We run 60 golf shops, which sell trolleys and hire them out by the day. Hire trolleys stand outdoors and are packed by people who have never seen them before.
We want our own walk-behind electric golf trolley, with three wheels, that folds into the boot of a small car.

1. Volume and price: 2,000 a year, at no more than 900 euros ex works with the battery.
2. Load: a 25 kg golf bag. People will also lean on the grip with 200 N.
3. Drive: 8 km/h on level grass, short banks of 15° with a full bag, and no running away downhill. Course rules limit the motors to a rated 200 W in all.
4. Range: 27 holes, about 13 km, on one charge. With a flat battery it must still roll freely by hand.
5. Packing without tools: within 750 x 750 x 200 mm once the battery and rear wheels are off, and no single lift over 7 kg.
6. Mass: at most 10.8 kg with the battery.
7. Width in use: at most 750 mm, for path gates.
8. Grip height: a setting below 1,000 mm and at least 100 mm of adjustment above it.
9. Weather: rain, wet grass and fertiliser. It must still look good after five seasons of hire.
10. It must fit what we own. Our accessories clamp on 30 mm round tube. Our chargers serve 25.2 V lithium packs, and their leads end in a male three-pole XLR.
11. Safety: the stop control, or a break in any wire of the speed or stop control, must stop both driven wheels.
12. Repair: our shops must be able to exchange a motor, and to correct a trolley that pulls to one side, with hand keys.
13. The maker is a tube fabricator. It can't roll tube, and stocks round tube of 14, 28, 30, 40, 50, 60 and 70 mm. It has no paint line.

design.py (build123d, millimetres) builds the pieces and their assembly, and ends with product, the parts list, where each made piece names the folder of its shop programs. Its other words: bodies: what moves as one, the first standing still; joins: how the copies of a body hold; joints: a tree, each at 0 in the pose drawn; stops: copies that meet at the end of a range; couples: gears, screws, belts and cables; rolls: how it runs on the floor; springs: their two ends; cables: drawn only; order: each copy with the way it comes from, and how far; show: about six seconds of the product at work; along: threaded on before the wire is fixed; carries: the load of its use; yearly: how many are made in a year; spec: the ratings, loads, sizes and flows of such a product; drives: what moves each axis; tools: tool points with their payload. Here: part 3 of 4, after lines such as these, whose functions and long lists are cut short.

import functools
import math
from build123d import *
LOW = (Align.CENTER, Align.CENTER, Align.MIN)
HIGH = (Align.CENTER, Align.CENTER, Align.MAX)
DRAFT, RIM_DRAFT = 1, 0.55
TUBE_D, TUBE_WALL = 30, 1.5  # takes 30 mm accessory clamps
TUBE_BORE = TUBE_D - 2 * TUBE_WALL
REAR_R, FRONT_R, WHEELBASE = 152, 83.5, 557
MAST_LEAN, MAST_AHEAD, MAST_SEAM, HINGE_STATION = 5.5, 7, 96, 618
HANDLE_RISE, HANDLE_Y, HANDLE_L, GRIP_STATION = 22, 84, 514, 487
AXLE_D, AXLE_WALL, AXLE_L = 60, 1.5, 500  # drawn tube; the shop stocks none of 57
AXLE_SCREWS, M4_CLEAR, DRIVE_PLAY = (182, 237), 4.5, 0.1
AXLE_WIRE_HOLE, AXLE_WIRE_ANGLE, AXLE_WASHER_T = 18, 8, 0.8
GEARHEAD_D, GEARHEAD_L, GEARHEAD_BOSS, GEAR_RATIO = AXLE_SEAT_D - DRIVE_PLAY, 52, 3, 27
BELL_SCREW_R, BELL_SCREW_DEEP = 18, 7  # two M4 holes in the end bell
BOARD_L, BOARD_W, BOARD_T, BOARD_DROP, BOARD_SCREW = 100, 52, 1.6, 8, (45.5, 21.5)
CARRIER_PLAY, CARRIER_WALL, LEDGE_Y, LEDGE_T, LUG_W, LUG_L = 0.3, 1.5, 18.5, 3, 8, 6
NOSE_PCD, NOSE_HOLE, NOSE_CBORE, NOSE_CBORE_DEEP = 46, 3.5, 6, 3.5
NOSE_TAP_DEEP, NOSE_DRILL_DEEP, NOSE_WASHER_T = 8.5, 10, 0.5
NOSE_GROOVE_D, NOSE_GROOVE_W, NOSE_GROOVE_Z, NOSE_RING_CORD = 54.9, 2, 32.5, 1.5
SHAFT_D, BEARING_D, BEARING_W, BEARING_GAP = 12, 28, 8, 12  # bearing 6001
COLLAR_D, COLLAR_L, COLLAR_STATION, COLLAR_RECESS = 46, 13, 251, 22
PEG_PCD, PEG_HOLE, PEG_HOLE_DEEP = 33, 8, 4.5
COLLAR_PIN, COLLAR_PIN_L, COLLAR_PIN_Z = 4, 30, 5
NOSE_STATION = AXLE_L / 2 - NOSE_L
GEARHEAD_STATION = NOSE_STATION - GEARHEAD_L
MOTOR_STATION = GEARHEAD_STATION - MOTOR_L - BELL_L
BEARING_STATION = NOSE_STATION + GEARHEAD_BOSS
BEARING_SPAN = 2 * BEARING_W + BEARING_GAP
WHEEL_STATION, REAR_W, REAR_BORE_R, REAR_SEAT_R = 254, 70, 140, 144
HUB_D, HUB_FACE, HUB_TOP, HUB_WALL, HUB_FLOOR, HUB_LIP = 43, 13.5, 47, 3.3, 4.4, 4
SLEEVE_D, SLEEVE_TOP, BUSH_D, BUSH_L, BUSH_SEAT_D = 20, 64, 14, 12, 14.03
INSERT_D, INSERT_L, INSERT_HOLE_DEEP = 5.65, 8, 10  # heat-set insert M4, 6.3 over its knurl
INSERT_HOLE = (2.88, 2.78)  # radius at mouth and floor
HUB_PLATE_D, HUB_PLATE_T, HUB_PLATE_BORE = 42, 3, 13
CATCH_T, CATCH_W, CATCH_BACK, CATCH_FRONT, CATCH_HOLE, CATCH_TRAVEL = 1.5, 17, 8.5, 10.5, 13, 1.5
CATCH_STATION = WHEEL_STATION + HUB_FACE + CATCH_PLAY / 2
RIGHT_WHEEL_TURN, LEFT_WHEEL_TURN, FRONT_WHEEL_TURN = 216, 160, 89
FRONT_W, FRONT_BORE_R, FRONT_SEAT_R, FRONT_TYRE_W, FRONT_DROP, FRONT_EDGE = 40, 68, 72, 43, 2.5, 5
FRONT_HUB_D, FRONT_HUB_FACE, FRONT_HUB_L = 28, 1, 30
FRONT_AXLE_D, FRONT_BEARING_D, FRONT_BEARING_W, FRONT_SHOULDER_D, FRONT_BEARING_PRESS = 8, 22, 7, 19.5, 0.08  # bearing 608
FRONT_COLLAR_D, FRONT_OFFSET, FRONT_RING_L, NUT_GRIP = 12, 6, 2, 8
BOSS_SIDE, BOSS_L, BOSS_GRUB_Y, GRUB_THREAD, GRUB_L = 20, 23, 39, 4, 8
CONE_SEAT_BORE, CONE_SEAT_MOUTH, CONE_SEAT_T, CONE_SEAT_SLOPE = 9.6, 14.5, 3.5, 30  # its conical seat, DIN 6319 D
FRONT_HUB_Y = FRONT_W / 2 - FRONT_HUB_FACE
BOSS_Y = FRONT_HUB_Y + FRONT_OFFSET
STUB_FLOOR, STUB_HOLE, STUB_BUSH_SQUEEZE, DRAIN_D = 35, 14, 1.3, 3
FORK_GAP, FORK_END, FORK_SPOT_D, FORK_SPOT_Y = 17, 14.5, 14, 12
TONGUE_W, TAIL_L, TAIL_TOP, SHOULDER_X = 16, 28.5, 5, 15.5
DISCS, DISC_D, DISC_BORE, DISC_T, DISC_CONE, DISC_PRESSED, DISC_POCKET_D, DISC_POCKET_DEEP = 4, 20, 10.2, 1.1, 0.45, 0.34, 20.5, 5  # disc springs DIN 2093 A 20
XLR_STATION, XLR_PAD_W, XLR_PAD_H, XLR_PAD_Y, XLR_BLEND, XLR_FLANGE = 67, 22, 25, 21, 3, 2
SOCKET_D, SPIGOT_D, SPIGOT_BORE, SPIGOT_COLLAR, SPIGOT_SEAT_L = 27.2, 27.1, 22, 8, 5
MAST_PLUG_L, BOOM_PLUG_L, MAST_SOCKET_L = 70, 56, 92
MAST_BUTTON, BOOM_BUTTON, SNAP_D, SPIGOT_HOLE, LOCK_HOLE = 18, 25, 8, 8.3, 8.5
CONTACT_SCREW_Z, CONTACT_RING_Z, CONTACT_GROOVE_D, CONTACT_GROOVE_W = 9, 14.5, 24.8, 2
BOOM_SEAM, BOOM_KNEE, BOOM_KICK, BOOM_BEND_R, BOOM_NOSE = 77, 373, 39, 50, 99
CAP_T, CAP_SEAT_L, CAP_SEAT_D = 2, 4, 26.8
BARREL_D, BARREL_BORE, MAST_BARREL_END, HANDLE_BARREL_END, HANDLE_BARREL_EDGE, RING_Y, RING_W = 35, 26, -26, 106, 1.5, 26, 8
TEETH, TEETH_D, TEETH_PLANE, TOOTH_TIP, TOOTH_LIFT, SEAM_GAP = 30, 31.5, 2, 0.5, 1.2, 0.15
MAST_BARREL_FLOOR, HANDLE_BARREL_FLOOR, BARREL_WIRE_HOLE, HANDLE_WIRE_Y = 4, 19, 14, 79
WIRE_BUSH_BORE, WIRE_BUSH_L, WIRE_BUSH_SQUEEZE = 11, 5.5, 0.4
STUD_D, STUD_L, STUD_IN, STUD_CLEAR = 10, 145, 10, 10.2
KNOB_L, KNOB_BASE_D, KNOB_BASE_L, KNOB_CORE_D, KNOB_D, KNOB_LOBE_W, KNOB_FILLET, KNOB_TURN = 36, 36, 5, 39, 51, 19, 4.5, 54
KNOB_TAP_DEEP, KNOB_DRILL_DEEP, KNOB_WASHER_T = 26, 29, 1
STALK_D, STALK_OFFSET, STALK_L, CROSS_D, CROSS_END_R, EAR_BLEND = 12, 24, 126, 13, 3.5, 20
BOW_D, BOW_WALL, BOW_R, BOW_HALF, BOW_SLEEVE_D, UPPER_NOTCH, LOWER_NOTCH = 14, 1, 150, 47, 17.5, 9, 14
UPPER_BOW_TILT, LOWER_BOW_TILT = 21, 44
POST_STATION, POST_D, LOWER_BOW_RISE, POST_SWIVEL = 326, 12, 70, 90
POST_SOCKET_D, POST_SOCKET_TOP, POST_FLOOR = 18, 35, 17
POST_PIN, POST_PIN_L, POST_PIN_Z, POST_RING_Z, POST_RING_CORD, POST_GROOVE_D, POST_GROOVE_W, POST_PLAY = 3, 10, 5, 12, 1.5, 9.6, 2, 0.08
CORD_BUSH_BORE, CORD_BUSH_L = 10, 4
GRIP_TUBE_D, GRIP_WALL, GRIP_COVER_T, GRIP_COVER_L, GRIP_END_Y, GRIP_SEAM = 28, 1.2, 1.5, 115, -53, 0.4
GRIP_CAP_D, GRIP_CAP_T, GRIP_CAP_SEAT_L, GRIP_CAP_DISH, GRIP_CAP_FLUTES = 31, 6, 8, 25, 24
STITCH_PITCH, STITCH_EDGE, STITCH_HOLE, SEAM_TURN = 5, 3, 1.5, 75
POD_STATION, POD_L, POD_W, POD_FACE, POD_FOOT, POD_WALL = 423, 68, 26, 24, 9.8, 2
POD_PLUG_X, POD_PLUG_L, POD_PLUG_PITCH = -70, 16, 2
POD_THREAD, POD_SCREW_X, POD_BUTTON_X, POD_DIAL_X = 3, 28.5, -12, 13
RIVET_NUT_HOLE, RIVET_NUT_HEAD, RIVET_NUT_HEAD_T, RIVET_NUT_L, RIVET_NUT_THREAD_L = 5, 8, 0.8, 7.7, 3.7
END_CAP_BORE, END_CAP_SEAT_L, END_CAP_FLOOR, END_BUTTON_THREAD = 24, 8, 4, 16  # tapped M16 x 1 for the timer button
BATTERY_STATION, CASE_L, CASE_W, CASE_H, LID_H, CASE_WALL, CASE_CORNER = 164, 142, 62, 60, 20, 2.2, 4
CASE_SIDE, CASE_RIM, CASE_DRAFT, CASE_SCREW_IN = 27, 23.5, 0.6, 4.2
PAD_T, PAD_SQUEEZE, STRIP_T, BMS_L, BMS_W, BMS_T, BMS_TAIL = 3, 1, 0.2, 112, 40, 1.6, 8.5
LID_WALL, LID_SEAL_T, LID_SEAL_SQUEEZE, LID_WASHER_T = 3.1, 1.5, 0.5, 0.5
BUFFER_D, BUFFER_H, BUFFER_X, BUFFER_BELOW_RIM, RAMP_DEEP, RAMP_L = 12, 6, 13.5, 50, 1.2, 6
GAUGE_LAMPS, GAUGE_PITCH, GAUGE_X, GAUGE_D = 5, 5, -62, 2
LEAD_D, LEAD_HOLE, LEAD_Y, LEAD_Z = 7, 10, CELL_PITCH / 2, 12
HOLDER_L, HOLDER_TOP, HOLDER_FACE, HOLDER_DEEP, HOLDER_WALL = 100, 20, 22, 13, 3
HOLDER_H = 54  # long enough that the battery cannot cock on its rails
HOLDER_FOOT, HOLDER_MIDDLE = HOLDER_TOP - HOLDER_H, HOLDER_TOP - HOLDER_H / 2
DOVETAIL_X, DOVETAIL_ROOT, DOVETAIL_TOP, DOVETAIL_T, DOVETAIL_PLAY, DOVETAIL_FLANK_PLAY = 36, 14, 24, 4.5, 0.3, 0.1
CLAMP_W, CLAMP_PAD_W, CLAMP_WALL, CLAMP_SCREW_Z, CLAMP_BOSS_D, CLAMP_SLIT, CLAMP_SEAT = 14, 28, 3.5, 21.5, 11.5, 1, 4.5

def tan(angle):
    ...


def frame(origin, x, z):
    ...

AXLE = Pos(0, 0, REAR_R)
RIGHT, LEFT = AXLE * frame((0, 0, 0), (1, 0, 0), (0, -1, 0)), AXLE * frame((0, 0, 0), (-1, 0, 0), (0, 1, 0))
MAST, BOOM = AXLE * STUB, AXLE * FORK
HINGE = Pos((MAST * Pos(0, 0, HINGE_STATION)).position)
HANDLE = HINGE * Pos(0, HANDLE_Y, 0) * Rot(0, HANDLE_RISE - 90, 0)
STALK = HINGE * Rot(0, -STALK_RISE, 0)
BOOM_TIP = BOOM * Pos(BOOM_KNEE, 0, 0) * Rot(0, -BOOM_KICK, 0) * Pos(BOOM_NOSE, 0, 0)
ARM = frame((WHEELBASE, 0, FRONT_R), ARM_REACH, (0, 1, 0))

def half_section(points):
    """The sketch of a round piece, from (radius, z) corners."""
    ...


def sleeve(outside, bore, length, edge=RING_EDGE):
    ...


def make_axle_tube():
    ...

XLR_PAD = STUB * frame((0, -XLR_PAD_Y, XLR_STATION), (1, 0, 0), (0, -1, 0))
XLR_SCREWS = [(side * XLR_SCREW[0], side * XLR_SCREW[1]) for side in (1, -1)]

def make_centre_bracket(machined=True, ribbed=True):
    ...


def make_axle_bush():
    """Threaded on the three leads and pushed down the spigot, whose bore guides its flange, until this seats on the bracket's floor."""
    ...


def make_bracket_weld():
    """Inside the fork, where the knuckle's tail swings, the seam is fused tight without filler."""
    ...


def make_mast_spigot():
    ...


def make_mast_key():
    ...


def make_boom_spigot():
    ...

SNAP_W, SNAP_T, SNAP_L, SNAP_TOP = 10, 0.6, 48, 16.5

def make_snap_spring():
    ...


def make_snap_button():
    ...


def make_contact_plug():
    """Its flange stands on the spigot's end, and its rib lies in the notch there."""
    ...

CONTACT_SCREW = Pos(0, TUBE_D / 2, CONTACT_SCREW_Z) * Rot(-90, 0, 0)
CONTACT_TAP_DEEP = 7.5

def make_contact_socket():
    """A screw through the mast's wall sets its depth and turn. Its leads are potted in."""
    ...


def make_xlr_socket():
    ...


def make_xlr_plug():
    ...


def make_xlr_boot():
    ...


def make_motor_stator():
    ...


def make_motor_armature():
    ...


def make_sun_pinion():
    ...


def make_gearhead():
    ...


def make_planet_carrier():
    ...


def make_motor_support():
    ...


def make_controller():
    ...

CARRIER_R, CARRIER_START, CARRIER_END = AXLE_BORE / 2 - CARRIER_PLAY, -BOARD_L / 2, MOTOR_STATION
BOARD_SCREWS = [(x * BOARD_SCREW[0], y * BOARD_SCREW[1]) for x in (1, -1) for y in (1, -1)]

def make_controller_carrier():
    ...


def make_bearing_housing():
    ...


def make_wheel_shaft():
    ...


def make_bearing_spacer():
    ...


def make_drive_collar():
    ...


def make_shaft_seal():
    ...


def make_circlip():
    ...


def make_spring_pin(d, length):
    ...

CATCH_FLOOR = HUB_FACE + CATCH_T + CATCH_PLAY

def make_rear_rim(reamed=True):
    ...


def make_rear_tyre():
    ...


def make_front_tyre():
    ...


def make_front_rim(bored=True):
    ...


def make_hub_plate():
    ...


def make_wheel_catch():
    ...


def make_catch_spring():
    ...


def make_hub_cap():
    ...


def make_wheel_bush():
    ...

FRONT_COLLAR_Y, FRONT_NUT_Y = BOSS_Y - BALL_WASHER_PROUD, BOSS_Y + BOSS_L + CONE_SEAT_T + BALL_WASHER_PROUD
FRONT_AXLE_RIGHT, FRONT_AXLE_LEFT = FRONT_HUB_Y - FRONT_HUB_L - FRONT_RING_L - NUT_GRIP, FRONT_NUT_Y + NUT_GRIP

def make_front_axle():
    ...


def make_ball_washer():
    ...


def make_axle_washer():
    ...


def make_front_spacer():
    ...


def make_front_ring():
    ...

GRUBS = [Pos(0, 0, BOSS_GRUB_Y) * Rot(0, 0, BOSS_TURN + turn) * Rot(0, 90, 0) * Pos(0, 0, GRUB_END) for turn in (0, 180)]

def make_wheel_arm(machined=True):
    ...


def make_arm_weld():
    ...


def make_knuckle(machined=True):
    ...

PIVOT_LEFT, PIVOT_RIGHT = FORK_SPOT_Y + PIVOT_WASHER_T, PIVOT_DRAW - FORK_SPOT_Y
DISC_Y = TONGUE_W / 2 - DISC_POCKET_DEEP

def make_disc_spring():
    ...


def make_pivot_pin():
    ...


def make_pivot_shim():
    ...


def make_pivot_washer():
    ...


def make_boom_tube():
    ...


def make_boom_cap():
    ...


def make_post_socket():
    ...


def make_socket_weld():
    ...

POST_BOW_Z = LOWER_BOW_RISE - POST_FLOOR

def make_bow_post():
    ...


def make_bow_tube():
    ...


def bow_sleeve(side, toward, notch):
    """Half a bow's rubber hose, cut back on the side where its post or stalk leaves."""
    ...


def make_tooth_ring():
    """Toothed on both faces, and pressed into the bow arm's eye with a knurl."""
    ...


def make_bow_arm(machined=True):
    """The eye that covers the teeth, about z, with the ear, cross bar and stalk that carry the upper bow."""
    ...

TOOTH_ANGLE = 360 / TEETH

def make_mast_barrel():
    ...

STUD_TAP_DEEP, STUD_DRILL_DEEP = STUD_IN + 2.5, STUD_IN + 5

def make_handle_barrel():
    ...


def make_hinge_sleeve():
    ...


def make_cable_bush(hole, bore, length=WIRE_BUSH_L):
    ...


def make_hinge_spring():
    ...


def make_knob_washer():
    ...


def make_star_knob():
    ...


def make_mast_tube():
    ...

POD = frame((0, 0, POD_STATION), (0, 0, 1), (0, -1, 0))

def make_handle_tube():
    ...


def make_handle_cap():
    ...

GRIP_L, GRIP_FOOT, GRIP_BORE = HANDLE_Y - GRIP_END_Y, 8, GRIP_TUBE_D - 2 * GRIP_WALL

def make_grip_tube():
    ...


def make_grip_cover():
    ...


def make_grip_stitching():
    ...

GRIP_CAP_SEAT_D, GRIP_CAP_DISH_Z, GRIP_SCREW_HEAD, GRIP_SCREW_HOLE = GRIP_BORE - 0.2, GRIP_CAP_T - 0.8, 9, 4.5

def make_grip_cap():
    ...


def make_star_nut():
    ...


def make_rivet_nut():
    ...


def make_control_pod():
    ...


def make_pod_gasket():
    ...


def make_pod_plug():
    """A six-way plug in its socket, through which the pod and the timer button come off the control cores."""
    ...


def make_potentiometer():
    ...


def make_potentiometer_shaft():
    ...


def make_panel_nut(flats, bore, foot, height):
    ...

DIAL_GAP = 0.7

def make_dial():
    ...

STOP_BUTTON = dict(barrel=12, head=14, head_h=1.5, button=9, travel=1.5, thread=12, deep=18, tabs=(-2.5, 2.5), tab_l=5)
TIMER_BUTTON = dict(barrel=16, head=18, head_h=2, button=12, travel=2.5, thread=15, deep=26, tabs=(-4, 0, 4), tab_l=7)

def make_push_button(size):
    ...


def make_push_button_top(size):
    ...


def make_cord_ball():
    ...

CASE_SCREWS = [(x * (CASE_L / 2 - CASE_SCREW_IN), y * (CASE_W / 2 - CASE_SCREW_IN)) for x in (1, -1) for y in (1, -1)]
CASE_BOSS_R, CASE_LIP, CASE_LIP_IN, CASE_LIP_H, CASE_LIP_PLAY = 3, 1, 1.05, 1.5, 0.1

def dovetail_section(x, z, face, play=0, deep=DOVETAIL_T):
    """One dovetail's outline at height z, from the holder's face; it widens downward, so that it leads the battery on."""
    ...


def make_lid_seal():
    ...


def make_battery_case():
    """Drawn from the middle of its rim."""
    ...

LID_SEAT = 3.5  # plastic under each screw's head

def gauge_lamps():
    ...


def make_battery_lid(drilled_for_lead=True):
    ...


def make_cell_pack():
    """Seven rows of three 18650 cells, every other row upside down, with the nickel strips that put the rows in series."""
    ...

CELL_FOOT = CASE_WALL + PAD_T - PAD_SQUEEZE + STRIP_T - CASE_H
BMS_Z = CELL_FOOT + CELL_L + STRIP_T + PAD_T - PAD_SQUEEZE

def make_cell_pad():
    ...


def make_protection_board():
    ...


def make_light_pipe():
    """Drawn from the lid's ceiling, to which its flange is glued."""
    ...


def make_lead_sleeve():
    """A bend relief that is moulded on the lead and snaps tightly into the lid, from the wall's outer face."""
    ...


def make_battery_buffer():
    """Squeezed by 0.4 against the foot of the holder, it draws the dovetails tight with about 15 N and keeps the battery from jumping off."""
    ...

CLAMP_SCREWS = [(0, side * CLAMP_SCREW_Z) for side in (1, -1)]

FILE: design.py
@functools.cache
def make_battery_holder():
    """Drawn from the boom's axis, which is x; the dovetails face -y."""
    back, depth = Plane((0, -HOLDER_FACE, 0), x_dir=(1, 0, 0), z_dir=(0, 1, 0)), HOLDER_FACE - CLAMP_SLIT / 2
    plate, blend = back.shift_origin((0, -HOLDER_FACE, HOLDER_MIDDLE)), depth - HOLDER_DEEP
    with BuildPart() as web:
        with BuildSketch(back.shift_origin((0, -HOLDER_FACE, HOLDER_TOP - HOLDER_WALL / 2 - 0.3)).offset(1)):
            Rectangle(CLAMP_BOSS_D + 2 * blend - 2, HOLDER_WALL + 0.2)
        extrude(amount=depth - 2, taper=DRAFT)
        with Locations(*[(side * (CLAMP_BOSS_D / 2 + blend - 1), -CLAMP_SLIT / 2, HOLDER_TOP) for side in (1, -1)]):
            Cylinder(blend, HOLDER_H, mode=Mode.SUBTRACT)
    with BuildPart() as holder:
        with BuildSketch(plate):
            RectangleRounded(HOLDER_L, HOLDER_H, 3)
        extrude(amount=HOLDER_DEEP, taper=DRAFT)
        with BuildSketch(plate.offset(HOLDER_WALL)):
            RectangleRounded(HOLDER_L - 2 * HOLDER_WALL - 0.4, HOLDER_H - 2 * HOLDER_WALL - 0.4, 1)
        extrude(amount=HOLDER_DEEP, taper=-DRAFT, mode=Mode.SUBTRACT)
        add(web.part)  # blends the upper boss into the plate
        with BuildSketch(back.offset(1)):
            with GridLocations(CLAMP_BOSS_D - HOLDER_WALL - 0.5, 0, 2, 1):
                Rectangle(HOLDER_WALL, 2 * CLAMP_SCREW_Z)
        extrude(amount=depth - 1, taper=DRAFT)  # saddle ribs
        with Locations(back), Locations(*CLAMP_SCREWS):
            Cone(CLAMP_BOSS_D / 2 + 0.4, CLAMP_BOSS_D / 2, depth, align=LOW)
            Cone(3.6, 3.4, depth - INSERT_HOLE_DEEP - 2.5, align=LOW, mode=Mode.SUBTRACT)
            with Locations((0, 0, depth)):
                Cone(*INSERT_HOLE[::-1], INSERT_HOLE_DEEP, align=HIGH, mode=Mode.SUBTRACT)
        for side in (1, -1):
            for z in (HOLDER_TOP, HOLDER_FOOT):
                with BuildSketch(Plane.XY.offset(z)):
                    Polygon(*dovetail_section(side * DOVETAIL_X, z, -HOLDER_FACE), align=None)
            loft(ruled=True)
        with BuildSketch(plate.offset(HOLDER_WALL)):
            with GridLocations(2 * DOVETAIL_X, 0, 2, 1):
                RectangleRounded(DOVETAIL_ROOT - 5, HOLDER_H - 9, 1.5)
        extrude(amount=-DOVETAIL_T, taper=DRAFT, mode=Mode.SUBTRACT)  # cores the dovetails
        with BuildSketch(Plane.YZ.offset(BUFFER_X)):
            Polygon((-HOLDER_FACE, HOLDER_TOP), (-HOLDER_FACE, HOLDER_TOP - RAMP_L), (RAMP_DEEP - HOLDER_FACE, HOLDER_TOP), align=None)
        extrude(amount=BUFFER_D / 2, both=True, mode=Mode.SUBTRACT)  # leads the battery's buffer in
        Cylinder(TUBE_D / 2, 2 * HOLDER_L, rotation=(0, 90, 0), mode=Mode.SUBTRACT)
    return holder.part


CLAMP_BOSS_L = 15


def make_holder_strap():
    split = Plane((0, CLAMP_SLIT / 2, 0), x_dir=(1, 0, 0), z_dir=(0, 1, 0))
    crown = TUBE_D / 2 + CLAMP_WALL
    with BuildPart() as strap:
        Cylinder(crown, CLAMP_PAD_W, rotation=(0, 90, 0))
        with BuildSketch(split):
            Polygon((-CLAMP_W / 2 + 2, -CLAMP_SCREW_Z), (CLAMP_W / 2 - 2, -CLAMP_SCREW_Z), (CLAMP_PAD_W / 2, -6), (CLAMP_PAD_W / 2, 6), (CLAMP_W / 2 - 2, CLAMP_SCREW_Z),
                    (-CLAMP_W / 2 + 2, CLAMP_SCREW_Z), (-CLAMP_PAD_W / 2, 6), (-CLAMP_PAD_W / 2, -6), align=None)
        extrude(amount=crown, taper=DRAFT, mode=Mode.INTERSECT)
        with Locations(split), Locations(*CLAMP_SCREWS):
            Cone(CLAMP_BOSS_D / 2 + 0.3, CLAMP_BOSS_D / 2, CLAMP_BOSS_L, align=LOW)
            Cylinder(M4_CLEAR / 2, CLAMP_SEAT, align=LOW, mode=Mode.SUBTRACT)
            with Locations((0, 0, CLAMP_SEAT)):
                Cone(3.8, 4, CLAMP_BOSS_L - CLAMP_SEAT, align=LOW, mode=Mode.SUBTRACT)
        Cylinder(TUBE_D / 2, 2 * CLAMP_PAD_W, rotation=(0, 90, 0), mode=Mode.SUBTRACT)
    return strap.part


# ---------------------------------------------------------------- Standard parts


def screw(head, d, length, key, socket_deep, top):
    """A socket screw from its head's (radius, z) corners; the shank points to -z."""
    with BuildPart() as part:
        revolve(half_section([(0, -length), (0.39 * d, -length), (d / 2, 0.12 * d - length), *head, (0, top)]), Axis.Z)
        with BuildSketch(Plane.XY.offset(top)):
            RegularPolygon(key / 2, 6, major_radius=False)
        extrude(amount=-socket_deep, mode=Mode.SUBTRACT)
    return part.part


def make_cap_screw(d, length):  # ISO 4762
    r, key = {3: (2.75, 2.5), 4: (3.5, 3)}[d]
    return screw([(d / 2, 0), (r, 0), (r, 0.9 * d), (r - 0.1 * d, d)], d, length, key, 0.55 * d, d)


def make_button_screw(d, length):  # ISO 7380
    r, key, top = {3: (2.85, 2, 1.65), 6: (5.25, 4, 3.3)}[d]
    return screw([(d / 2, 0), (r, 0), (r, 0.15 * top), (0.905 * r, 0.4 * top), (0.705 * r, 0.73 * top), (0.457 * r, top)], d, length, key, 0.6 * top, top)


def make_countersunk_screw(d, length):  # ISO 10642
    return screw([(d / 2, -0.62 * d), (1.12 * d, 0)], d, length, {2.5: 1.5, 3: 2, 4: 2.5}[d], 0.44 * d, 0)


def make_set_screw():  # ISO 4026
    return screw([(GRUB_THREAD / 2, 0)], GRUB_THREAD, GRUB_L, 2, 2.3, 0)


def make_tapping_screw():  # 2.2 x 9.5, pan head
    with BuildPart() as part:
        revolve(half_section([(0, -9.5), (0.3, -9.5), (1.1, -7.7), (1.1, 0), (2.1, 0), (2.1, 1), (1.4, 1.8), (0, 1.8)]), Axis.Z)
        with Locations((0, 0, 1.8)), PolarLocations(0, 2, 0, 180):
            Box(2.2, 0.5, 1, align=HIGH, mode=Mode.SUBTRACT)
    return part.part


def make_dome_nut():  # DIN 1587 M8
    with BuildPart() as nut:
        with BuildSketch():
            RegularPolygon(6.5, 6, major_radius=False)
        extrude(amount=6.4)
        revolve(half_section([(0, 0), (6.5, 0), (7.5, 0.8), (7.5, 5.6), (6.5, 6.4), (0, 6.4)]), Axis.Z, mode=Mode.INTERSECT)
        with BuildSketch(Plane.XZ):
            with BuildLine():
                Polyline((0, 16), (0, 6.4), (6.15, 6.4), (6.15, 9.85))
                RadiusArc((6.15, 9.85), (0, 16), -6.15)
            make_face()
        revolve(axis=Axis.Z)
        Cylinder(4, 9.6, align=LOW, mode=Mode.SUBTRACT)
    return nut.part


def make_stud():
    with BuildPart() as stud:
        Cylinder(STUD_D / 2, STUD_L, align=HIGH)
        chamfer(stud.edges().filter_by(GeomType.CIRCLE), 0.6)
    return stud.part


def make_insert():
    with BuildPart() as insert:
        Cylinder(INSERT_D / 2, INSERT_L, align=HIGH)  # the knurl that melts 0.3 into the nylon is left off
        Cylinder(2, INSERT_L, align=HIGH, mode=Mode.SUBTRACT)
    return insert.part


def make_o_ring(bore, cord):
    with BuildPart() as ring:
        Torus((bore + cord) / 2, cord / 2)
    return ring.part


def bearing_rings(bore, outside, width):
    step = bore + 0.32 * (outside - bore)
    return sleeve(step, bore, width, 0.3), sleeve(outside, step + 0.2, width, 0.3)


# ---------------------------------------------------------------- Places

SIDES = (RIGHT, LEFT)
WHEEL_TURNS = (RIGHT_WHEEL_TURN, LEFT_WHEEL_TURN)
FLIP = Rot(180, 0, 0)
along = lambda z: Pos(0, 0, z)
fixed = lambda station: [side * along(station) for side in SIDES]
turning = lambda station: [side * Rot(0, 0, turn) * along(station) for side, turn in zip(SIDES, WHEEL_TURNS)]
square = lambda pcd: [Rot(0, 0, 45 + 90 * k) * Pos(pcd / 2, 0, 0) for k in range(4)]
to_left = lambda y: frame((0, y, 0), (1, 0, 0), (0, 1, 0))
to_right = lambda y: frame((0, y, 0), (1, 0, 0), (0, -1, 0))

SEAM = MAST * along(MAST_SEAM)
XLR = AXLE * XLR_PAD
CONTACT = SEAM * along(MAST_PLUG_L)
CARRIER = AXLE * Rot(0, 0, 90)
BOARD = CARRIER * along(-BOARD_DROP)
MAST_SNAP = SEAM * frame((0, 0, MAST_BUTTON), (0, 0, -1), (1, 0, 0))
BOOM_SNAP = BOOM * Pos(BOOM_SEAM - BOOM_BUTTON, 0, 0) * Rot(0, 0, 180)
CATCH_SPRINGS = [place * along(CATCH_T / 2) * Pos(-CATCH_BACK, 0, 0) * Rot(0, -90, 0) for place in turning(CATCH_STATION)]
MAST_BARREL = HINGE * Rot(0, 90 - MAST_LEAN, 0) * to_left(MAST_BARREL_END)
HANDLE_BARREL = HINGE * Rot(0, HANDLE_RISE - 180, 0) * to_right(HANDLE_BARREL_END)
WIRE_BUSHES = [place * Pos(BARREL_D / 2, 0, z) * Rot(0, -90, 0) for place, z in ((MAST_BARREL, -MAST_BARREL_END), (HANDLE_BARREL, HANDLE_BARREL_END - HANDLE_WIRE_Y))]
AXLE_SCREW_PLACES = [side * Pos(0, -AXLE_D / 2, z) * Rot(90, 0, 0) for side in SIDES for z in AXLE_SCREWS]
HOUSING_SCREW_PLACES = [place * spot for place in fixed(AXLE_L / 2 - NOSE_CBORE_DEEP) for spot in square(NOSE_PCD)]
KNOB_Y = MAST_BARREL_END - KNOB_WASHER_T
STUD_Y = HANDLE_BARREL_END - HANDLE_BARREL_FLOOR + STUD_IN
GRIP = HANDLE * frame((0, 0, GRIP_STATION), (0, 0, 1), (0, -1, 0))
COVER = GRIP * along(GRIP_L - GRIP_COVER_L) * Rot(0, 0, SEAM_TURN)
POD_PLACE = HANDLE * POD
STOP = POD_PLACE * Pos(POD_BUTTON_X, 0, POD_FACE) * Rot(0, 0, 90)
POT = POD_PLACE * Pos(POD_DIAL_X, 0, POD_FACE - POD_WALL) * Rot(0, 0, -90)
TIMER = HANDLE * along(HANDLE_L)
POST = BOOM * Pos(POST_STATION, 0, POST_FLOOR)
UPPER_BOW = STALK * Pos(STALK_L, 0, STALK_OFFSET) * Rot(0, -UPPER_BOW_TILT, 0)
LOWER_BOW = POST * along(POST_BOW_Z) * Rot(0, -LOWER_BOW_TILT, 0)
CORD_BUSHES = [bow * Pos(BOW_R, 0, 0) * Rot(0, 0, end * (BOW_HALF - 0.6)) * Pos(-BOW_R, 0, 0) * Rot(end * 90, 0, 0) * along(-CORD_BUSH_L / 2) for bow in (UPPER_BOW, LOWER_BOW) for end in (1, -1)]
FRONT = Pos(WHEELBASE, 0, FRONT_R)
FRONT_WHEEL = FRONT * to_right(FRONT_W / 2) * Rot(0, 0, FRONT_WHEEL_TURN)
HOLDER = BOOM * Pos(BATTERY_STATION, 0, 0)
CASE = HOLDER * Pos(0, -CASE_SIDE - CASE_W / 2, CASE_RIM)
BUFFER = CASE * Pos(BUFFER_X, CASE_W / 2 - BUFFER_BELOW_RIM * tan(CASE_DRAFT), -BUFFER_BELOW_RIM) * Rot(-90 - CASE_DRAFT, 0, 0)
LEAD_SLEEVE = CASE * Pos(LEAD_Z * tan(CASE_DRAFT) - CASE_L / 2, LEAD_Y, LEAD_Z) * Rot(0, -90 + CASE_DRAFT, 0)

# How the doubled elastic cords hang, in their bows' own frames: from the right end to the ball, and from the left end through the knot to the loop round the ball
CORDS = (dict(bow=UPPER_BOW, right=[(58, -117, -3), (64, -116, -16), (63, -104, -33), (55, -75, -57), (45, -26, -95)], ball=(41, -8, -109),
              left=[(56, 119, 2), (62, 122, -6), (59, 100, -25), (51, 62, -44)], knot=(42, 28, -66), loop=[(37, 0, -88), (36, -20, -96), (43, -25, -104)]),
         dict(bow=LOWER_BOW, right=[(58, -117, -1), (67, -118, -14), (71, -112, -37), (68, -96, -65), (54, -84, -85), (38, -79, -94)], ball=(21, -77, -99),
              left=[(57, 119, -3), (65, 116, -26), (65, 88, -51), (60, 40, -69), (63, -8, -71)], knot=(64, -38, -71), loop=[(54, -62, -79), (44, -78, -92), (40, -89, -99)]))
aimed = lambda at, toward: Plane(at, z_dir=Vector(toward) - Vector(at)).location
BALLS = [cord["bow"] * aimed(cord["ball"], cord["right"][-1]) for cord in CORDS]
KNOT = [(0, 0, 14), (2, 2, 5), (5, 0, -3), (1, -6, -6), (-6, -2, -3), (-4, 5, 1), (3, 6, 5), (5, -1, 6), (0, -2, 1), (-1, 0, -12)]

if __name__ == "__main__":
    inner_6001, outer_6001 = bearing_rings(SHAFT_D, BEARING_D, BEARING_W)
    inner_608, outer_608 = bearing_rings(FRONT_AXLE_D, FRONT_BEARING_D, FRONT_BEARING_W)
    bearings = [place * along(z) for place in fixed(BEARING_STATION) for z in (0, BEARING_W + BEARING_GAP)]
    front_bearings = [FRONT_WHEEL * along(FRONT_HUB_FACE + z) for z in (0, FRONT_HUB_L - FRONT_BEARING_W)]
    copies = lambda part, places: [place * part for place in places]
    hub_face = turning(WHEEL_STATION + HUB_FACE)
    assembly = Compound(children=[
        RIGHT * make_axle_tube(),  # Axle tube-1
        AXLE * make_centre_bracket(),  # Centre bracket-1
        AXLE * make_bracket_weld(),  # Bracket weld-1
        SEAM * make_mast_spigot(),  # Mast spigot-1
        SEAM * make_mast_key(),  # Mast key-1
        MAST * along(STUB_FLOOR) * make_axle_bush(),  # Axle bush-1
        *copies(make_snap_spring(), [MAST_SNAP, BOOM_SNAP]),  # Snap spring
        *copies(make_snap_button(), [MAST_SNAP, BOOM_SNAP]),  # Snap button
        CONTACT * make_contact_plug(),  # Contact plug-1
        CONTACT * make_contact_socket(),  # Contact socket-1
        CONTACT * along(CONTACT_RING_Z) * make_o_ring(24.5, 1.5),  # Contact O-ring-1
        CONTACT * CONTACT_SCREW * make_button_screw(3, 6),  # Contact screw-1
        XLR * make_xlr_socket(),  # Power socket-1
        *copies(make_countersunk_screw(2.5, 6), [XLR * Pos(*spot, XLR_FLANGE) for spot in XLR_SCREWS]),  # Socket screw
        XLR * make_xlr_plug(),  # Power plug-1
        XLR * make_xlr_boot(),  # Plug boot-1
        BOARD * make_controller(),  # Controller-1
        CARRIER * make_controller_carrier(),  # Controller carrier-1
        CARRIER * Pos(CARRIER_END - LUG_L, 0, -BELL_SCREW_R) * Rot(0, -90, 0) * make_cap_screw(4, 12),  # Carrier screw-1
        *copies(make_button_screw(3, 6), [BOARD * Pos(*spot, BOARD_T) for spot in BOARD_SCREWS]),  # Board screw
        *copies(make_motor_support(), fixed(MOTOR_STATION)),  # Motor support
        *copies(make_motor_stator(), fixed(MOTOR_STATION)),  # Motor stator
        *copies(make_motor_armature(), fixed(MOTOR_STATION)),  # Motor armature
        *copies(make_sun_pinion(), fixed(GEARHEAD_STATION + 1)),  # Sun pinion
        *copies(make_gearhead(), fixed(GEARHEAD_STATION)),  # Gearhead
        *copies(make_planet_carrier(), turning(GEARHEAD_STATION)),  # Planet carrier
        *copies(make_bearing_housing(), fixed(NOSE_STATION)),  # Bearing housing
        *copies(sleeve(NOSE_CBORE - 0.2, 3.1, NOSE_WASHER_T, 0), HOUSING_SCREW_PLACES),  # Housing screw seal
        *copies(make_cap_screw(3, 45), [place * along(NOSE_WASHER_T) for place in HOUSING_SCREW_PLACES]),  # Housing screw
        *copies(make_o_ring(54.5, NOSE_RING_CORD), fixed(NOSE_STATION + NOSE_GROOVE_Z + NOSE_GROOVE_W / 2)),  # Housing O-ring
        *copies(sleeve(9, 4.3, AXLE_WASHER_T, 0), AXLE_SCREW_PLACES),  # Axle screw seal
        *copies(make_cap_screw(4, 8), [place * along(AXLE_WASHER_T) for place in AXLE_SCREW_PLACES]),  # Axle screw
        *copies(outer_6001, bearings),  # Drive bearing outer
        *copies(inner_6001, bearings),  # Drive bearing inner
        *copies(make_bearing_spacer(), fixed(BEARING_STATION + BEARING_W)),  # Bearing spacer
        *copies(make_circlip(), fixed(BEARING_STATION + BEARING_SPAN + 0.05)),  # Circlip
        *copies(make_shaft_seal(), [place * FLIP for place in fixed(AXLE_L / 2)]),  # Shaft seal
        *copies(make_wheel_shaft(), turning(BEARING_STATION)),  # Wheel shaft
        *copies(make_drive_collar(), turning(COLLAR_STATION)),  # Drive collar
        *copies(make_spring_pin(COLLAR_PIN, COLLAR_PIN_L), [place * Rot(0, 90, 0) * along(COLLAR_PIN_L / 2) for place in turning(COLLAR_STATION + COLLAR_PIN_Z)]),  # Collar pin
        *copies(make_rear_rim(), turning(WHEEL_STATION)),  # Rear rim
        *copies(make_rear_tyre(), turning(WHEEL_STATION)),  # Rear tyre
        *copies(make_wheel_bush(), [place * along(z) for place in turning(WHEEL_STATION) for z in (CATCH_FLOOR, SLEEVE_TOP - BUSH_L)]),  # Wheel bush
        *copies(make_insert(), [place * spot * FLIP for place in hub_face for spot in square(PEG_PCD)]),  # Hub insert
        *copies(make_hub_plate(), [place * along(-HUB_PLATE_T) for place in hub_face]),  # Hub plate
        *copies(make_cap_screw(4, 12), [place * along(-HUB_PLATE_T) * spot * FLIP for place in hub_face for spot in square(PEG_PCD)]),  # Drive peg
        *copies(make_wheel_catch(), turning(CATCH_STATION)),  # Wheel catch
        *copies(make_catch_spring(), CATCH_SPRINGS),  # Catch spring
        *copies(make_hub_cap(), turning(WHEEL_STATION + HUB_TOP)),  # Hub cap
        SEAM * make_mast_tube(),  # Mast tube-1
        MAST_BARREL * make_mast_barrel(),  # Mast barrel-1
        HINGE * to_left(0) * make_hinge_sleeve(),  # Hinge sleeve-1
        STALK * to_right(RING_Y) * make_bow_arm(),  # Bow arm-1
        STALK * to_right(RING_Y) * make_tooth_ring(),  # Tooth ring-1
        HANDLE_BARREL * make_handle_barrel(),  # Handle barrel-1
        *copies(make_cable_bush(BARREL_WIRE_HOLE, WIRE_BUSH_BORE), WIRE_BUSHES),  # Wire bush
        HINGE * to_left(STUD_Y) * make_stud(),  # Hinge stud-1
        HINGE * to_left(MAST_BARREL_END + MAST_BARREL_FLOOR) * make_hinge_spring(),  # Hinge spring-1
        HINGE * to_left(KNOB_Y) * make_knob_washer(),  # Knob washer-1
        HINGE * to_right(KNOB_Y) * Rot(0, 0, KNOB_TURN) * make_star_knob(),  # Star knob-1
        HANDLE * make_handle_tube(),  # Handle tube-1
        HANDLE * along(HANDLE_L - CAP_T) * make_handle_cap(),  # Handle cap-1
        TIMER * make_push_button(TIMER_BUTTON),  # Timer button-1
        TIMER * make_push_button_top(TIMER_BUTTON),  # Timer button top-1
        GRIP * make_grip_tube(),  # Grip tube-1
        COVER * make_grip_cover(),  # Grip cover-1
        COVER * make_grip_stitching(),  # Grip stitching-1

        GRIP * along(GRIP_L - GRIP_CAP_SEAT_L - 15) * make_star_nut(),  # Star nut-1
        GRIP * along(GRIP_L) * make_grip_cap(),  # Grip cap-1
        GRIP * along(GRIP_L + GRIP_CAP_DISH_Z) * make_countersunk_screw(4, 30),  # Grip screw-1
        POD_PLACE * make_control_pod(),  # Control pod-1
        POD_PLACE * make_pod_gasket(),  # Pod gasket-1
        POD_PLACE * Pos(POD_PLUG_X, 0, 0) * make_pod_plug(),  # Pod plug-1
        *copies(make_rivet_nut(), [POD_PLACE * Pos(side * POD_SCREW_X, 0, TUBE_D / 2) for side in (1, -1)]),  # Pod nut
        *copies(make_countersunk_screw(POD_THREAD, 16), [POD_PLACE * Pos(side * POD_SCREW_X, 0, POD_FACE - 0.05) for side in (1, -1)]),  # Pod screw
        STOP * make_push_button(STOP_BUTTON),  # Stop button-1
        STOP * make_push_button_top(STOP_BUTTON),  # Stop button top-1
        STOP * make_panel_nut(14, 12, -5, 3),  # Stop button nut-1
        POT * make_potentiometer(),  # Potentiometer-1
        POT * make_potentiometer_shaft(),  # Potentiometer shaft-1
        POT * make_panel_nut(10, 7, POD_WALL, 2.5),  # Potentiometer nut-1
        POT * along(POD_WALL + DIAL_GAP) * make_dial(),  # Speed dial-1
        *copies(make_bow_tube(), [UPPER_BOW, LOWER_BOW]),  # Bow tube
        UPPER_BOW * bow_sleeve(1, 90 + UPPER_BOW_TILT, UPPER_NOTCH),  # Upper right sleeve-1
        UPPER_BOW * bow_sleeve(-1, 90 + UPPER_BOW_TILT, UPPER_NOTCH),  # Upper left sleeve-1
        LOWER_BOW * bow_sleeve(1, LOWER_BOW_TILT, LOWER_NOTCH),  # Lower right sleeve-1
        LOWER_BOW * bow_sleeve(-1, LOWER_BOW_TILT, LOWER_NOTCH),  # Lower left sleeve-1
        *copies(make_cable_bush(BOW_D - 2 * BOW_WALL, CORD_BUSH_BORE, CORD_BUSH_L), CORD_BUSHES),  # Cord bush
        *copies(make_cord_ball(), BALLS),  # Cord ball
        BOOM * make_knuckle(),  # Knuckle-1
        *copies(make_disc_spring(), [BOOM * to_left(DISC_Y + k * DISC_T) for k in range(DISCS)]),  # Disc spring
        BOOM * to_left(0) * make_pivot_pin(),  # Pivot pin-1
        BOOM * to_right(-TONGUE_W / 2) * make_pivot_shim(),  # Pivot shim-1
        BOOM * to_right(-FORK_SPOT_Y) * make_pivot_washer(),  # Pivot washer-1
        *copies(make_button_screw(6, 12), [BOOM * to_left(PIVOT_LEFT), BOOM * to_right(-PIVOT_LEFT)]),  # Pivot screw
        BOOM * frame((BOOM_SEAM, 0, 0), (0, 0, 1), (-1, 0, 0)) * make_boom_spigot(),  # Boom spigot-1
        BOOM * make_boom_tube(),  # Boom tube-1
        BOOM_TIP * Rot(0, 90, 0) * along(-CAP_T) * make_boom_cap(),  # Boom cap-1
        BOOM * Pos(POST_STATION, 0, 0) * make_post_socket(),  # Post socket-1
        BOOM * Pos(POST_STATION, 0, 0) * make_socket_weld(),  # Socket weld-1
        POST * make_bow_post(),  # Bow post-1
        POST * Pos(POST_SOCKET_D / 2, 0, POST_PIN_Z) * Rot(0, 90, 0) * make_spring_pin(POST_PIN, POST_PIN_L),  # Post pin-1
        POST * along(POST_RING_Z) * make_o_ring(9.5, POST_RING_CORD),  # Post O-ring-1
        ARM * make_wheel_arm(),  # Wheel arm-1
        ARM * make_arm_weld(),  # Arm weld-1
        *copies(make_set_screw(), [ARM * spot for spot in GRUBS]),  # Tracking screw
        FRONT * to_left(0) * make_front_axle(),  # Front axle-1
        *copies(make_ball_washer(), [FRONT * to_left(FRONT_COLLAR_Y), FRONT * to_right(FRONT_NUT_Y)]),  # Ball washer
        FRONT * to_right(BOSS_Y + BOSS_L + CONE_SEAT_T) * make_axle_washer(),  # Axle washer-1
        FRONT * to_right(FRONT_HUB_Y - FRONT_HUB_L) * make_front_ring(),  # Front ring-1
        *copies(make_dome_nut(), [FRONT * to_left(FRONT_NUT_Y), FRONT * to_right(FRONT_AXLE_RIGHT + NUT_GRIP)]),  # Dome nut
        *copies(inner_608, front_bearings),  # Front bearing inner
        *copies(outer_608, front_bearings),  # Front bearing outer
        FRONT_WHEEL * along(FRONT_HUB_FACE + FRONT_BEARING_W) * make_front_spacer(),  # Front spacer-1
        FRONT_WHEEL * make_front_rim(),  # Front rim-1
        FRONT_WHEEL * make_front_tyre(),  # Front tyre-1
        HOLDER * make_battery_holder(),  # Battery holder-1
        HOLDER * make_holder_strap(),  # Holder strap-1
        *copies(make_insert(), [HOLDER * to_left(-CLAMP_SLIT / 2) * Pos(*spot) for spot in CLAMP_SCREWS]),  # Holder insert
        *copies(make_cap_screw(4, 12), [HOLDER * to_left(CLAMP_SLIT / 2 + CLAMP_SEAT) * Pos(*spot) for spot in CLAMP_SCREWS]),  # Strap screw
        CASE * make_battery_case(),  # Battery case-1
        CASE * make_battery_lid(),  # Battery lid-1
        CASE * along(CASE_LIP_H) * make_lid_seal(),  # Lid seal-1
        *copies(make_light_pipe(), [CASE * Pos(*spot, LID_H - CASE_WALL) for spot in gauge_lamps()]),  # Light pipe
        *copies(sleeve(4.2, 2.25, LID_WASHER_T, 0), [CASE * Pos(*spot, LID_SEAT) for spot in CASE_SCREWS]),  # Lid screw seal
        *copies(make_tapping_screw(), [CASE * Pos(*spot, LID_SEAT + LID_WASHER_T) for spot in CASE_SCREWS]),  # Lid screw
        *copies(make_cell_pad(), [CASE * along(CASE_WALL - CASE_H), CASE * along(BMS_Z - PAD_T)]),  # Cell pad
        CASE * along(CELL_FOOT) * make_cell_pack(),  # Cell pack-1
        CASE * along(BMS_Z) * make_protection_board(),  # Protection board-1
        LEAD_SLEEVE * make_lead_sleeve(),  # Lead sleeve-1
        BUFFER * make_battery_buffer(),  # Battery buffer-1
    ])


def at(place, x=0, y=0, z=0):
    return [round(c, 3) for c in (place * Pos(x, y, z)).position]


def way(place, x=0, y=0, z=1):
    return [round(c, 5) for c in ((place * Pos(x, y, z)).position - place.position).normalized()]


def moved(place, x=0, y=0, z=0):
    return [round(b - a, 3) for a, b in zip(at(place), at(place, x, y, z))]


def numbered(name, first, count=1):
    return [f"{name}-{first + k}" for k in range(count)]


def ones(*names):
    return [f"{name}-1" for name in names]


def of_side(k, *names):
    """The copies on the right (0) or left (1); a name with a count has so many a side."""
    return [copy for name in names for copy in (numbered(name[0], k * name[1] + 1, name[1]) if isinstance(name, tuple) else [f"{name}-{k + 1}"])]


def made(name, material, finish, **more):
    return {name: {"folder": name.lower().replace(" ", "_"), "material": material, "finish": finish, **more}}


def bought(name, what, material=None, finish=None, grams=None, **more):
    return {name: {key: value for key, value in {"bought": what, "material": material, "finish": finish, "grams": grams, **more}.items() if value is not None}}


def thread(male, d, pitch, place, start, end):
    return {"male": male, "d": d, "pitch": pitch, "from": at(place, z=start), "to": at(place, z=end)}


def put(copies, place=None, towards=(0, 0, 1), travel=20, **more):
    step = {"put": [copies] if isinstance(copies, str) else copies, **more}
    return {**step, "from": way(place, *towards), "travel": travel} if place else step


def group(name, *steps):
    return {"group": name, "steps": list(steps)}


def cable(d, finish, *stretches):
    """A cable through stretches of (body, place, points); at each point it heads from the one before to the next."""
    spots = [(body, Vector(at(place, *point))) for body, place, points in stretches for point in points]
    unit = lambda k: (spots[k + 1][1] - spots[k][1]).normalized() if 0 <= k < len(spots) - 1 else Vector()
    return {"d": d, "finish": finish, "through": [[body, at(Pos(spot)), way(HERE, *(unit(k - 1) + unit(k)))] for k, (body, spot) in enumerate(spots)]}


HERE = Location()
X, Y, Z, DOWN = (1, 0, 0), (0, 1, 0), (0, 0, 1), (0, 0, -1)
STAINLESS, SHAFT_STEEL, ALUMINIUM, PLATE_ALLOY, BRONZE = "stainless steel 304", "stainless steel 420", "aluminium 6061-T6", "aluminium 5052-H32", "phosphor bronze"
NYLON, CASE_PLASTIC, TYRE_RUBBER, ACETAL = "PA6-GF30", "PC-ABS V0", "rubber NR", "acetal (POM)"
BRUSHED, GLOSS, MATT, RUBBER = "brushed stainless steel", "gloss black plastic", "matt black plastic", "black rubber"
GEAR_MOTOR = "tubular planetary gear motor 54 mm, brushed, 24 V 100 W, 4300 rpm, with two-stage planetary gearbox 57 mm, 27:1"
PUSH_12, PUSH_16 = "panel push button 12 mm, momentary, normally closed, flush, IP65, 2 A", "panel push button 16 mm, momentary, flush, IP65, 3 A"
POTENTIOMETER, XLR_PLUG = "sealed panel potentiometer 12.5 mm, 10k linear, 6 mm D shaft, M7 bush, with shaft and panel seals", "XLR cable plug, female, 3 pole, 16 A"
SNAP_BUTTON = "spring clip with locking button 8 mm, for a 22 mm bore"
SIDE_NAMES = ("right", "left")
KNOB_LOOSE, BOW_FOLD, HINGE_RAISE, SNAP_TURN, SNAP_SINK, CORD_SWING = 720, 9 * TOOTH_ANGLE, 2 * TOOTH_ANGLE, 5.5, 6.5, 70
BAG_LEAN = 62  # of a bag that lies in both bows, from level
HANDLE_FOLD = 113.5  # half a tooth past its last step, the grip lies on the mast

pieces = {}
for name in ("Axle tube", "Centre bracket", "Mast spigot", "Wheel catch", "Mast tube", "Mast barrel", "Bow arm", "Tooth ring", "Handle barrel", "Handle tube", "Handle cap", "Grip tube",
             "Bow tube", "Knuckle", "Boom spigot", "Boom tube", "Boom cap", "Post socket", "Bow post", "Wheel arm", "Front ring"):
    pieces |= made(name, STAINLESS, BRUSHED)
for name in ("Bearing housing", "Drive collar", "Bearing spacer", "Front spacer"):
    pieces |= made(name, ALUMINIUM, "aluminium")
for entry in (
    made("Star knob", ALUMINIUM, "polished aluminium", threads=[thread(False, STUD_D, 1.5, HERE, 0, KNOB_TAP_DEEP)]),
    made("Grip cap", ALUMINIUM, "polished aluminium"),
    made("Hub plate", PLATE_ALLOY, "black anodised aluminium"),
    made("Catch spring", STAINLESS, "stainless steel"),
    made("Hinge spring", STAINLESS, "stainless steel"),
    made("Rear rim", NYLON, GLOSS),
    made("Front rim", NYLON, GLOSS),
    made("Hub cap", "ABS", GLOSS),
    made("Rear tyre", TYRE_RUBBER, RUBBER),
    made("Front tyre", TYRE_RUBBER, RUBBER),
    made("Motor support", "rubber NBR", RUBBER),
    made("Controller", "FR4", "green"),
    made("Controller carrier", "aluminium 6063-T6", "aluminium"),
    made("Hinge sleeve", "brass C360", "brass"),
    made("Pod gasket", "rubber EPDM", RUBBER),
    made("Control pod", "ABS", GLOSS),
    made("Grip cover", "leather", MATT),
    made("Battery holder", NYLON, MATT),
    made("Holder strap", NYLON, MATT),
    made("Battery case", CASE_PLASTIC, MATT),
    made("Battery lid", CASE_PLASTIC, MATT),
    made("Cell pad", "foam", "black foam"),
    made("Wheel shaft", SHAFT_STEEL, "stainless steel"),
    made("Front axle", SHAFT_STEEL, "stainless steel"),
    made("Knob washer", ACETAL, "grey plastic"),
    made("Pivot pin", SHAFT_STEEL, BRUSHED),
    made("Pivot shim", BRONZE, "bronze"),
    made("Pivot washer", BRONZE, "bronze"),
    bought("Motor stator", GEAR_MOTOR, "steel with ferrite magnets", "zinc steel", 470,
           threads=[thread(False, 4, 0.7, Pos(0, side * BELL_SCREW_R), 0, BELL_SCREW_DEEP) for side in (1, -1)]),
    bought("Motor armature", GEAR_MOTOR, "electrical steel and copper", "copper", 330),
    bought("Sun pinion", GEAR_MOTOR, "steel", "steel", 6),
    bought("Gearhead", GEAR_MOTOR, "steel and aluminium", "steel", 260,
           threads=[*[thread(False, 3, 0.5, spot, GEARHEAD_L, GEARHEAD_L - 10) for spot in square(NOSE_PCD)],
                    thread(False, 4, 0.7, Pos(0, -GEARHEAD_D / 2, AXLE_SCREWS[0] - GEARHEAD_STATION) * Rot(90, 0, 0), 0, -7.8)]),
    bought("Planet carrier", GEAR_MOTOR, "steel", "steel", 150),
    bought("Drive bearing outer", "BEARING 6001"),
    bought("Drive bearing inner", "BEARING 6001"),
    bought("Front bearing outer", "BEARING 608"),
    bought("Front bearing inner", "BEARING 608"),
    bought("Circlip", "shaft circlip DIN 471 12 x 1, groove 11.5 x 1.1", "spring steel", "blackened spring steel", 0.5, flexible=True),
    bought("Shaft seal", "rotary shaft seal 12 x 22 x 7, type A, nbr", "rubber", RUBBER, 4.1),
    bought("Wheel bush", "wrapped composite bush 12 x 14 x 12", "mild steel strip with sintered bronze and PTFE lining", "tin-plated steel", 3.7),
    bought("Collar pin", "slotted spring pin ISO 8752 4 x 30, heavy duty, 11.24 kN", "spring steel", "oiled spring steel", 1.8),
    bought("Post pin", "slotted spring pin ISO 8752 3 x 10, heavy duty, 6.32 kN", "spring steel", "oiled spring steel", 0.3),
    bought("Snap spring", SNAP_BUTTON, "spring steel", "zinc steel", 4.5, flexible=True),
    bought("Snap button", SNAP_BUTTON, "steel", "zinc steel", 2.6),
    bought("Housing O-ring", "ORING 54.5x1.5"),
    bought("Contact O-ring", "ORING 24.5x1.5"),
    bought("Post O-ring", "ORING 9.5x1.5"),
    *[bought(name, "heat-set insert M4 x 8, knurl 6.3, for a 5.6 mm hole", "brass", "brass", 1, threads=[thread(False, 4, 0.7, HERE, 0, -INSERT_L)]) for name in ("Hub insert", "Holder insert")],
    *[bought(name, "TIG filler rod 308L, laid as a fillet weld", STAINLESS, "stainless steel", grams) for name, grams in (("Bracket weld", 4), ("Socket weld", 2), ("Arm weld", 2))],
    bought("Mast key", "parallel key DIN 6885 A 6 x 4 x 22, stainless", "stainless steel 316", "stainless steel", 3.9),
    bought("Disc spring", "disc spring DIN 2093 A 20 x 10.2 x 1.1, stainless, 1.5 kN at 0.34 mm", "stainless spring steel 301", "stainless steel", 2),
    bought("Ball washer", "spherical washer DIN 6319 C 8.4, stainless", "stainless steel 303", "stainless steel", 2.5),
    bought("Axle washer", "conical seat DIN 6319 D 9.6, stainless", "stainless steel 303", "stainless steel", 3.6),
    *[bought(name, what, finish="stainless steel") for name, what in (
        ("Housing screw", "ISO4762 M3x45"), ("Axle screw", "ISO4762 M4x8"), ("Drive peg", "ISO4762 M4x12"), ("Strap screw", "ISO4762 M4x12"), ("Pivot screw", "ISO7380 M6x12"),
        ("Socket screw", "ISO10642 M2.5x6"), ("Pod screw", "ISO10642 M3x16"), ("Grip screw", "ISO10642 M4x30"), ("Tracking screw", "ISO4026 M4x8"), ("Dome nut", "DIN1587 M8"),
        ("Carrier screw", "ISO4762 M4x12"), ("Board screw", "ISO7380 M3x6"), ("Contact screw", "ISO7380 M3x6"), ("Hinge stud", f"ROD M{STUD_D}x{STUD_L}"))],
    bought("Axle screw seal", "plastic washer M4, 4.3 x 9 x 0.8, nylon", "pa66", "white nylon", 0.05),
    bought("Housing screw seal", "sealing washer M3, 3.1 x 5.8 x 0.5, nylon", "pa66", "white nylon", 0.01),
    bought("Lid screw seal", "sealing washer M2.2, 2.25 x 4.2 x 0.5, nylon", "pa66", "white nylon", 0.01),
    bought("Lid seal", "sponge rubber cord 1.5 mm, closed-cell EPDM, glued to a ring", "foam", "black foam", 0.4),
    bought("Light pipe", "light pipe 2 mm with flange", "PC", "clear", 0.03),
    bought("Pod nut", "stainless blind rivet nut M3 with flat head, as set in a 1.5 mm wall", STAINLESS, "stainless steel", 0.9,
           threads=[thread(False, POD_THREAD, 0.5, along(RIVET_NUT_HEAD_T - RIVET_NUT_L), RIVET_NUT_THREAD_L, 0)]),
    bought("Lid screw", "TAPPING 2.2x9.5", finish="blackened steel"),
    bought("Star nut", "star nut M4 for 25 to 26 mm bore", "spring steel", "zinc steel", 8, threads=[thread(False, 4, 0.7, HERE, 11, 0)]),
    bought("Power socket", "XLR chassis socket, male, 3 pole, 16 A", "zinc", "nickel", 16),
    bought("Power plug", XLR_PLUG, "zinc", "nickel", 24),
    bought("Plug boot", XLR_PLUG, "TPE", MATT, 7),
    bought("Contact plug", "round contact insert 22 mm with flange and key, 6 gold-plated pads, 2 A", "PBT-GF30", MATT, 6),
    bought("Contact socket", "round contact insert 27 mm with potted leads, 6 gold-plated spring pins of 3 mm stroke, 2 A", "PBT-GF30", MATT, 12,
           threads=[thread(False, 3, 0.5, CONTACT_SCREW, (SPIGOT_D - TUBE_D) / 2, -CONTACT_TAP_DEEP)]),
    bought("Pod plug", "wire-to-wire plug and socket, 6 pole, 2 mm pitch, keyed and latching, 2 A", "pa66", "white nylon", 1.2),
    bought("Stop button", PUSH_12, STAINLESS, "stainless steel", 5, threads=[thread(True, 12, 0.75, HERE, 0, -STOP_BUTTON["thread"])]),
    bought("Stop button top", PUSH_12, STAINLESS, "stainless steel", 0.8),
    bought("Stop button nut", PUSH_12, "nickel brass", "nickel", 1.1, threads=[thread(False, 12, 0.75, HERE, -2, -5)]),
    bought("Timer button", PUSH_16, STAINLESS, "stainless steel", 13.7, threads=[thread(True, 16, 1, HERE, 0, -TIMER_BUTTON["thread"])]),
    bought("Timer button top", PUSH_16, STAINLESS, "stainless steel", 2.3),
    bought("Potentiometer", POTENTIOMETER, "zinc steel", "zinc steel", 6.5, threads=[thread(True, 7, 0.75, HERE, 1, 7)]),
    bought("Potentiometer shaft", POTENTIOMETER, "aluminium", "aluminium", 1.6),
    bought("Potentiometer nut", POTENTIOMETER, "nickel brass", "nickel", 0.8, threads=[thread(False, 7, 0.75, HERE, 2, 4.5)]),
    bought("Speed dial", "fluted control knob for shaft 6 mm D, 22 x 20, black", "ABS", GLOSS, 5),
    bought("Grip stitching", "waxed polyester thread 0.8 mm", "fabric", "#b08a4a plastic", 0.3),
    *[bought(f"{bow} {side} sleeve", "rubber hose 14 x 17.5, cut to length", "rubber EPDM", RUBBER, 12) for bow in ("Upper", "Lower") for side in SIDE_NAMES],
    bought("Cord ball", "toggle ball 24 mm for elastic cord", "PP", MATT, 6),
    bought("Cell pack", "lithium-ion cell pack 7S3P, 21 cells 18650, 25.2 V 9 Ah, spot-welded", "steel", "green plastic", 930),
    bought("Protection board", "lithium-ion protection board 7S 25.2 V 20 A with balancer, thermistor, fuse and five-lamp gauge", "FR4", "green", 28),
    bought("Wire bush", "rubber cable bush for a 14 mm hole, bore 11", "rubber EPDM", RUBBER, 0.4),
    bought("Axle bush", "flanged rubber sealing insert for a 14 mm hole and three leads", "rubber EPDM", RUBBER, 2.3),
    bought("Cord bush", "rubber cable bush for a 12 mm hole, bore 10", "rubber EPDM", RUBBER, 0.2),
    bought("Battery buffer", "round rubber bumper 12 x 6, 50 Shore A", "rubber", RUBBER, 0.55),
    bought("Lead sleeve", "cable bend relief with strain relief for 7 mm cord", "rubber", RUBBER, 1),
):
    pieces |= entry
pieces["Handle barrel"]["threads"] = [thread(False, STUD_D, 1.5, HERE, HANDLE_BARREL_FLOOR, HANDLE_BARREL_FLOOR - STUD_TAP_DEEP)]
pieces["Handle cap"]["threads"] = [thread(False, END_BUTTON_THREAD, 1, HERE, CAP_T, -END_CAP_FLOOR)]

bodies = {
    "axle": ones("Axle tube"),
    "mast": ones("Mast tube", "Mast barrel", "Hinge sleeve", "Contact socket", "Contact O-ring", "Contact screw", "Hinge spring", "Knob washer", "Wire bush"),
    "upper bow": ones("Bow arm", "Tooth ring", "Bow tube", "Upper right sleeve", "Upper left sleeve") + numbered("Cord bush", 1, 2),
    "upper cord": ["Cord ball-1"],
    "handle": ones("Handle barrel", "Hinge stud", "Handle tube", "Handle cap", "Timer button", "Grip tube", "Grip cover", "Grip stitching", "Star nut", "Grip cap",
                   "Grip screw", "Control pod", "Pod gasket", "Pod plug", "Stop button", "Stop button nut", "Potentiometer", "Potentiometer nut") + numbered("Pod screw", 1, 2) + numbered("Pod nut", 1, 2) + ["Wire bush-2"],
    "knob": ones("Star knob"),
    "dial": ones("Potentiometer shaft", "Speed dial"),
    "stop button": ones("Stop button top"),
    "timer button": ones("Timer button top"),
    "mast button": ["Snap button-1"],
    "boom button": ["Snap button-2"],
    "knuckle": ones("Knuckle") + numbered("Disc spring", 1, DISCS),
    "boom": ones("Boom spigot", "Boom tube", "Boom cap", "Post socket", "Socket weld", "Wheel arm", "Arm weld", "Front axle", "Axle washer", "Front ring", "Front spacer", "Battery holder", "Holder strap") + ["Snap spring-2"]
            + [copy for name in ("Tracking screw", "Ball washer", "Dome nut", "Front bearing inner", "Holder insert", "Strap screw") for copy in numbered(name, 1, 2)],
    "lower bow": ones("Bow post", "Post pin", "Post O-ring", "Lower right sleeve", "Lower left sleeve") + ["Bow tube-2"] + numbered("Cord bush", 3, 2),
    "lower cord": ["Cord ball-2"],
    "front wheel": ones("Front rim", "Front tyre") + numbered("Front bearing outer", 1, 2),
    "battery": ones("Battery case", "Battery lid", "Lid seal", "Protection board", "Lead sleeve", "Cell pack", "Battery buffer") + numbered("Lid screw", 1, 4) + numbered("Lid screw seal", 1, 4)
               + numbered("Cell pad", 1, 2) + numbered("Light pipe", 1, GAUGE_LAMPS),
}
HINGE_FREE = {"star knob": KNOB_LOOSE, "handle hinge.slide": 2 * TOOTH_LIFT}
joints = [
    *[{"name": name, "type": "hinge", "on": on, "moves": name, "at": at(place, SNAP_D - SNAP_L, 0, TUBE_BORE / 2), "axis": way(place, *Y), "range": [0, SNAP_TURN], "flexes": leaf}
      for name, on, place, leaf in (("mast button", "axle", MAST_SNAP, "Snap spring-1"), ("boom button", "boom", BOOM_SNAP, "Snap spring-2"))],
    {"name": "mast plug", "type": "slide", "on": "axle", "moves": "mast", "at": at(SEAM), "axis": way(SEAM), "range": [0, MAST_PLUG_L + 5], "comes_out": True,
     "after": {"mast button": SNAP_TURN}, "holds_by": "hand"},  # the mast slides home by its weight, and there its button locks it
    {"name": "handle hinge", "type": "turn-slide", "on": "mast", "moves": "handle", "at": at(HINGE), "axis": Y, "range": {"slide": [0, 2 * TOOTH_LIFT], "turn": [-HANDLE_FOLD, HINGE_RAISE]},
     "after": HINGE_FREE, "holds_by": ones("Handle barrel", "Tooth ring")},
    {"name": "upper bow", "type": "turn-slide", "on": "mast", "moves": "upper bow", "at": at(HINGE), "axis": Y, "range": {"slide": [0, TOOTH_LIFT], "turn": [-HINGE_RAISE, BOW_FOLD]},
     "after": {**HINGE_FREE, "upper bow.slide": TOOTH_LIFT, "upper cord": CORD_SWING}, "holds_by": ones("Tooth ring", "Mast barrel")},
    {"name": "star knob", "type": "screw", "on": "handle", "moves": "knob", "at": at(HINGE), "axis": (0, -1, 0), "pitch": 1.5, "range": [0, 15 * 360], "comes_out": True},
    {"name": "speed dial", "type": "hinge", "on": "handle", "moves": "dial", "at": at(POT), "axis": way(POT, *DOWN), "range": [0, 300], "holds_by": ones("Potentiometer shaft", "Potentiometer")},
    {"name": "stop button", "type": "slide", "on": "handle", "moves": "stop button", "at": at(STOP), "axis": way(STOP, *DOWN), "range": [0, STOP_BUTTON["travel"]]},
    {"name": "timer button", "type": "slide", "on": "handle", "moves": "timer button", "at": at(TIMER), "axis": way(TIMER, *DOWN), "range": [0, TIMER_BUTTON["travel"]]},
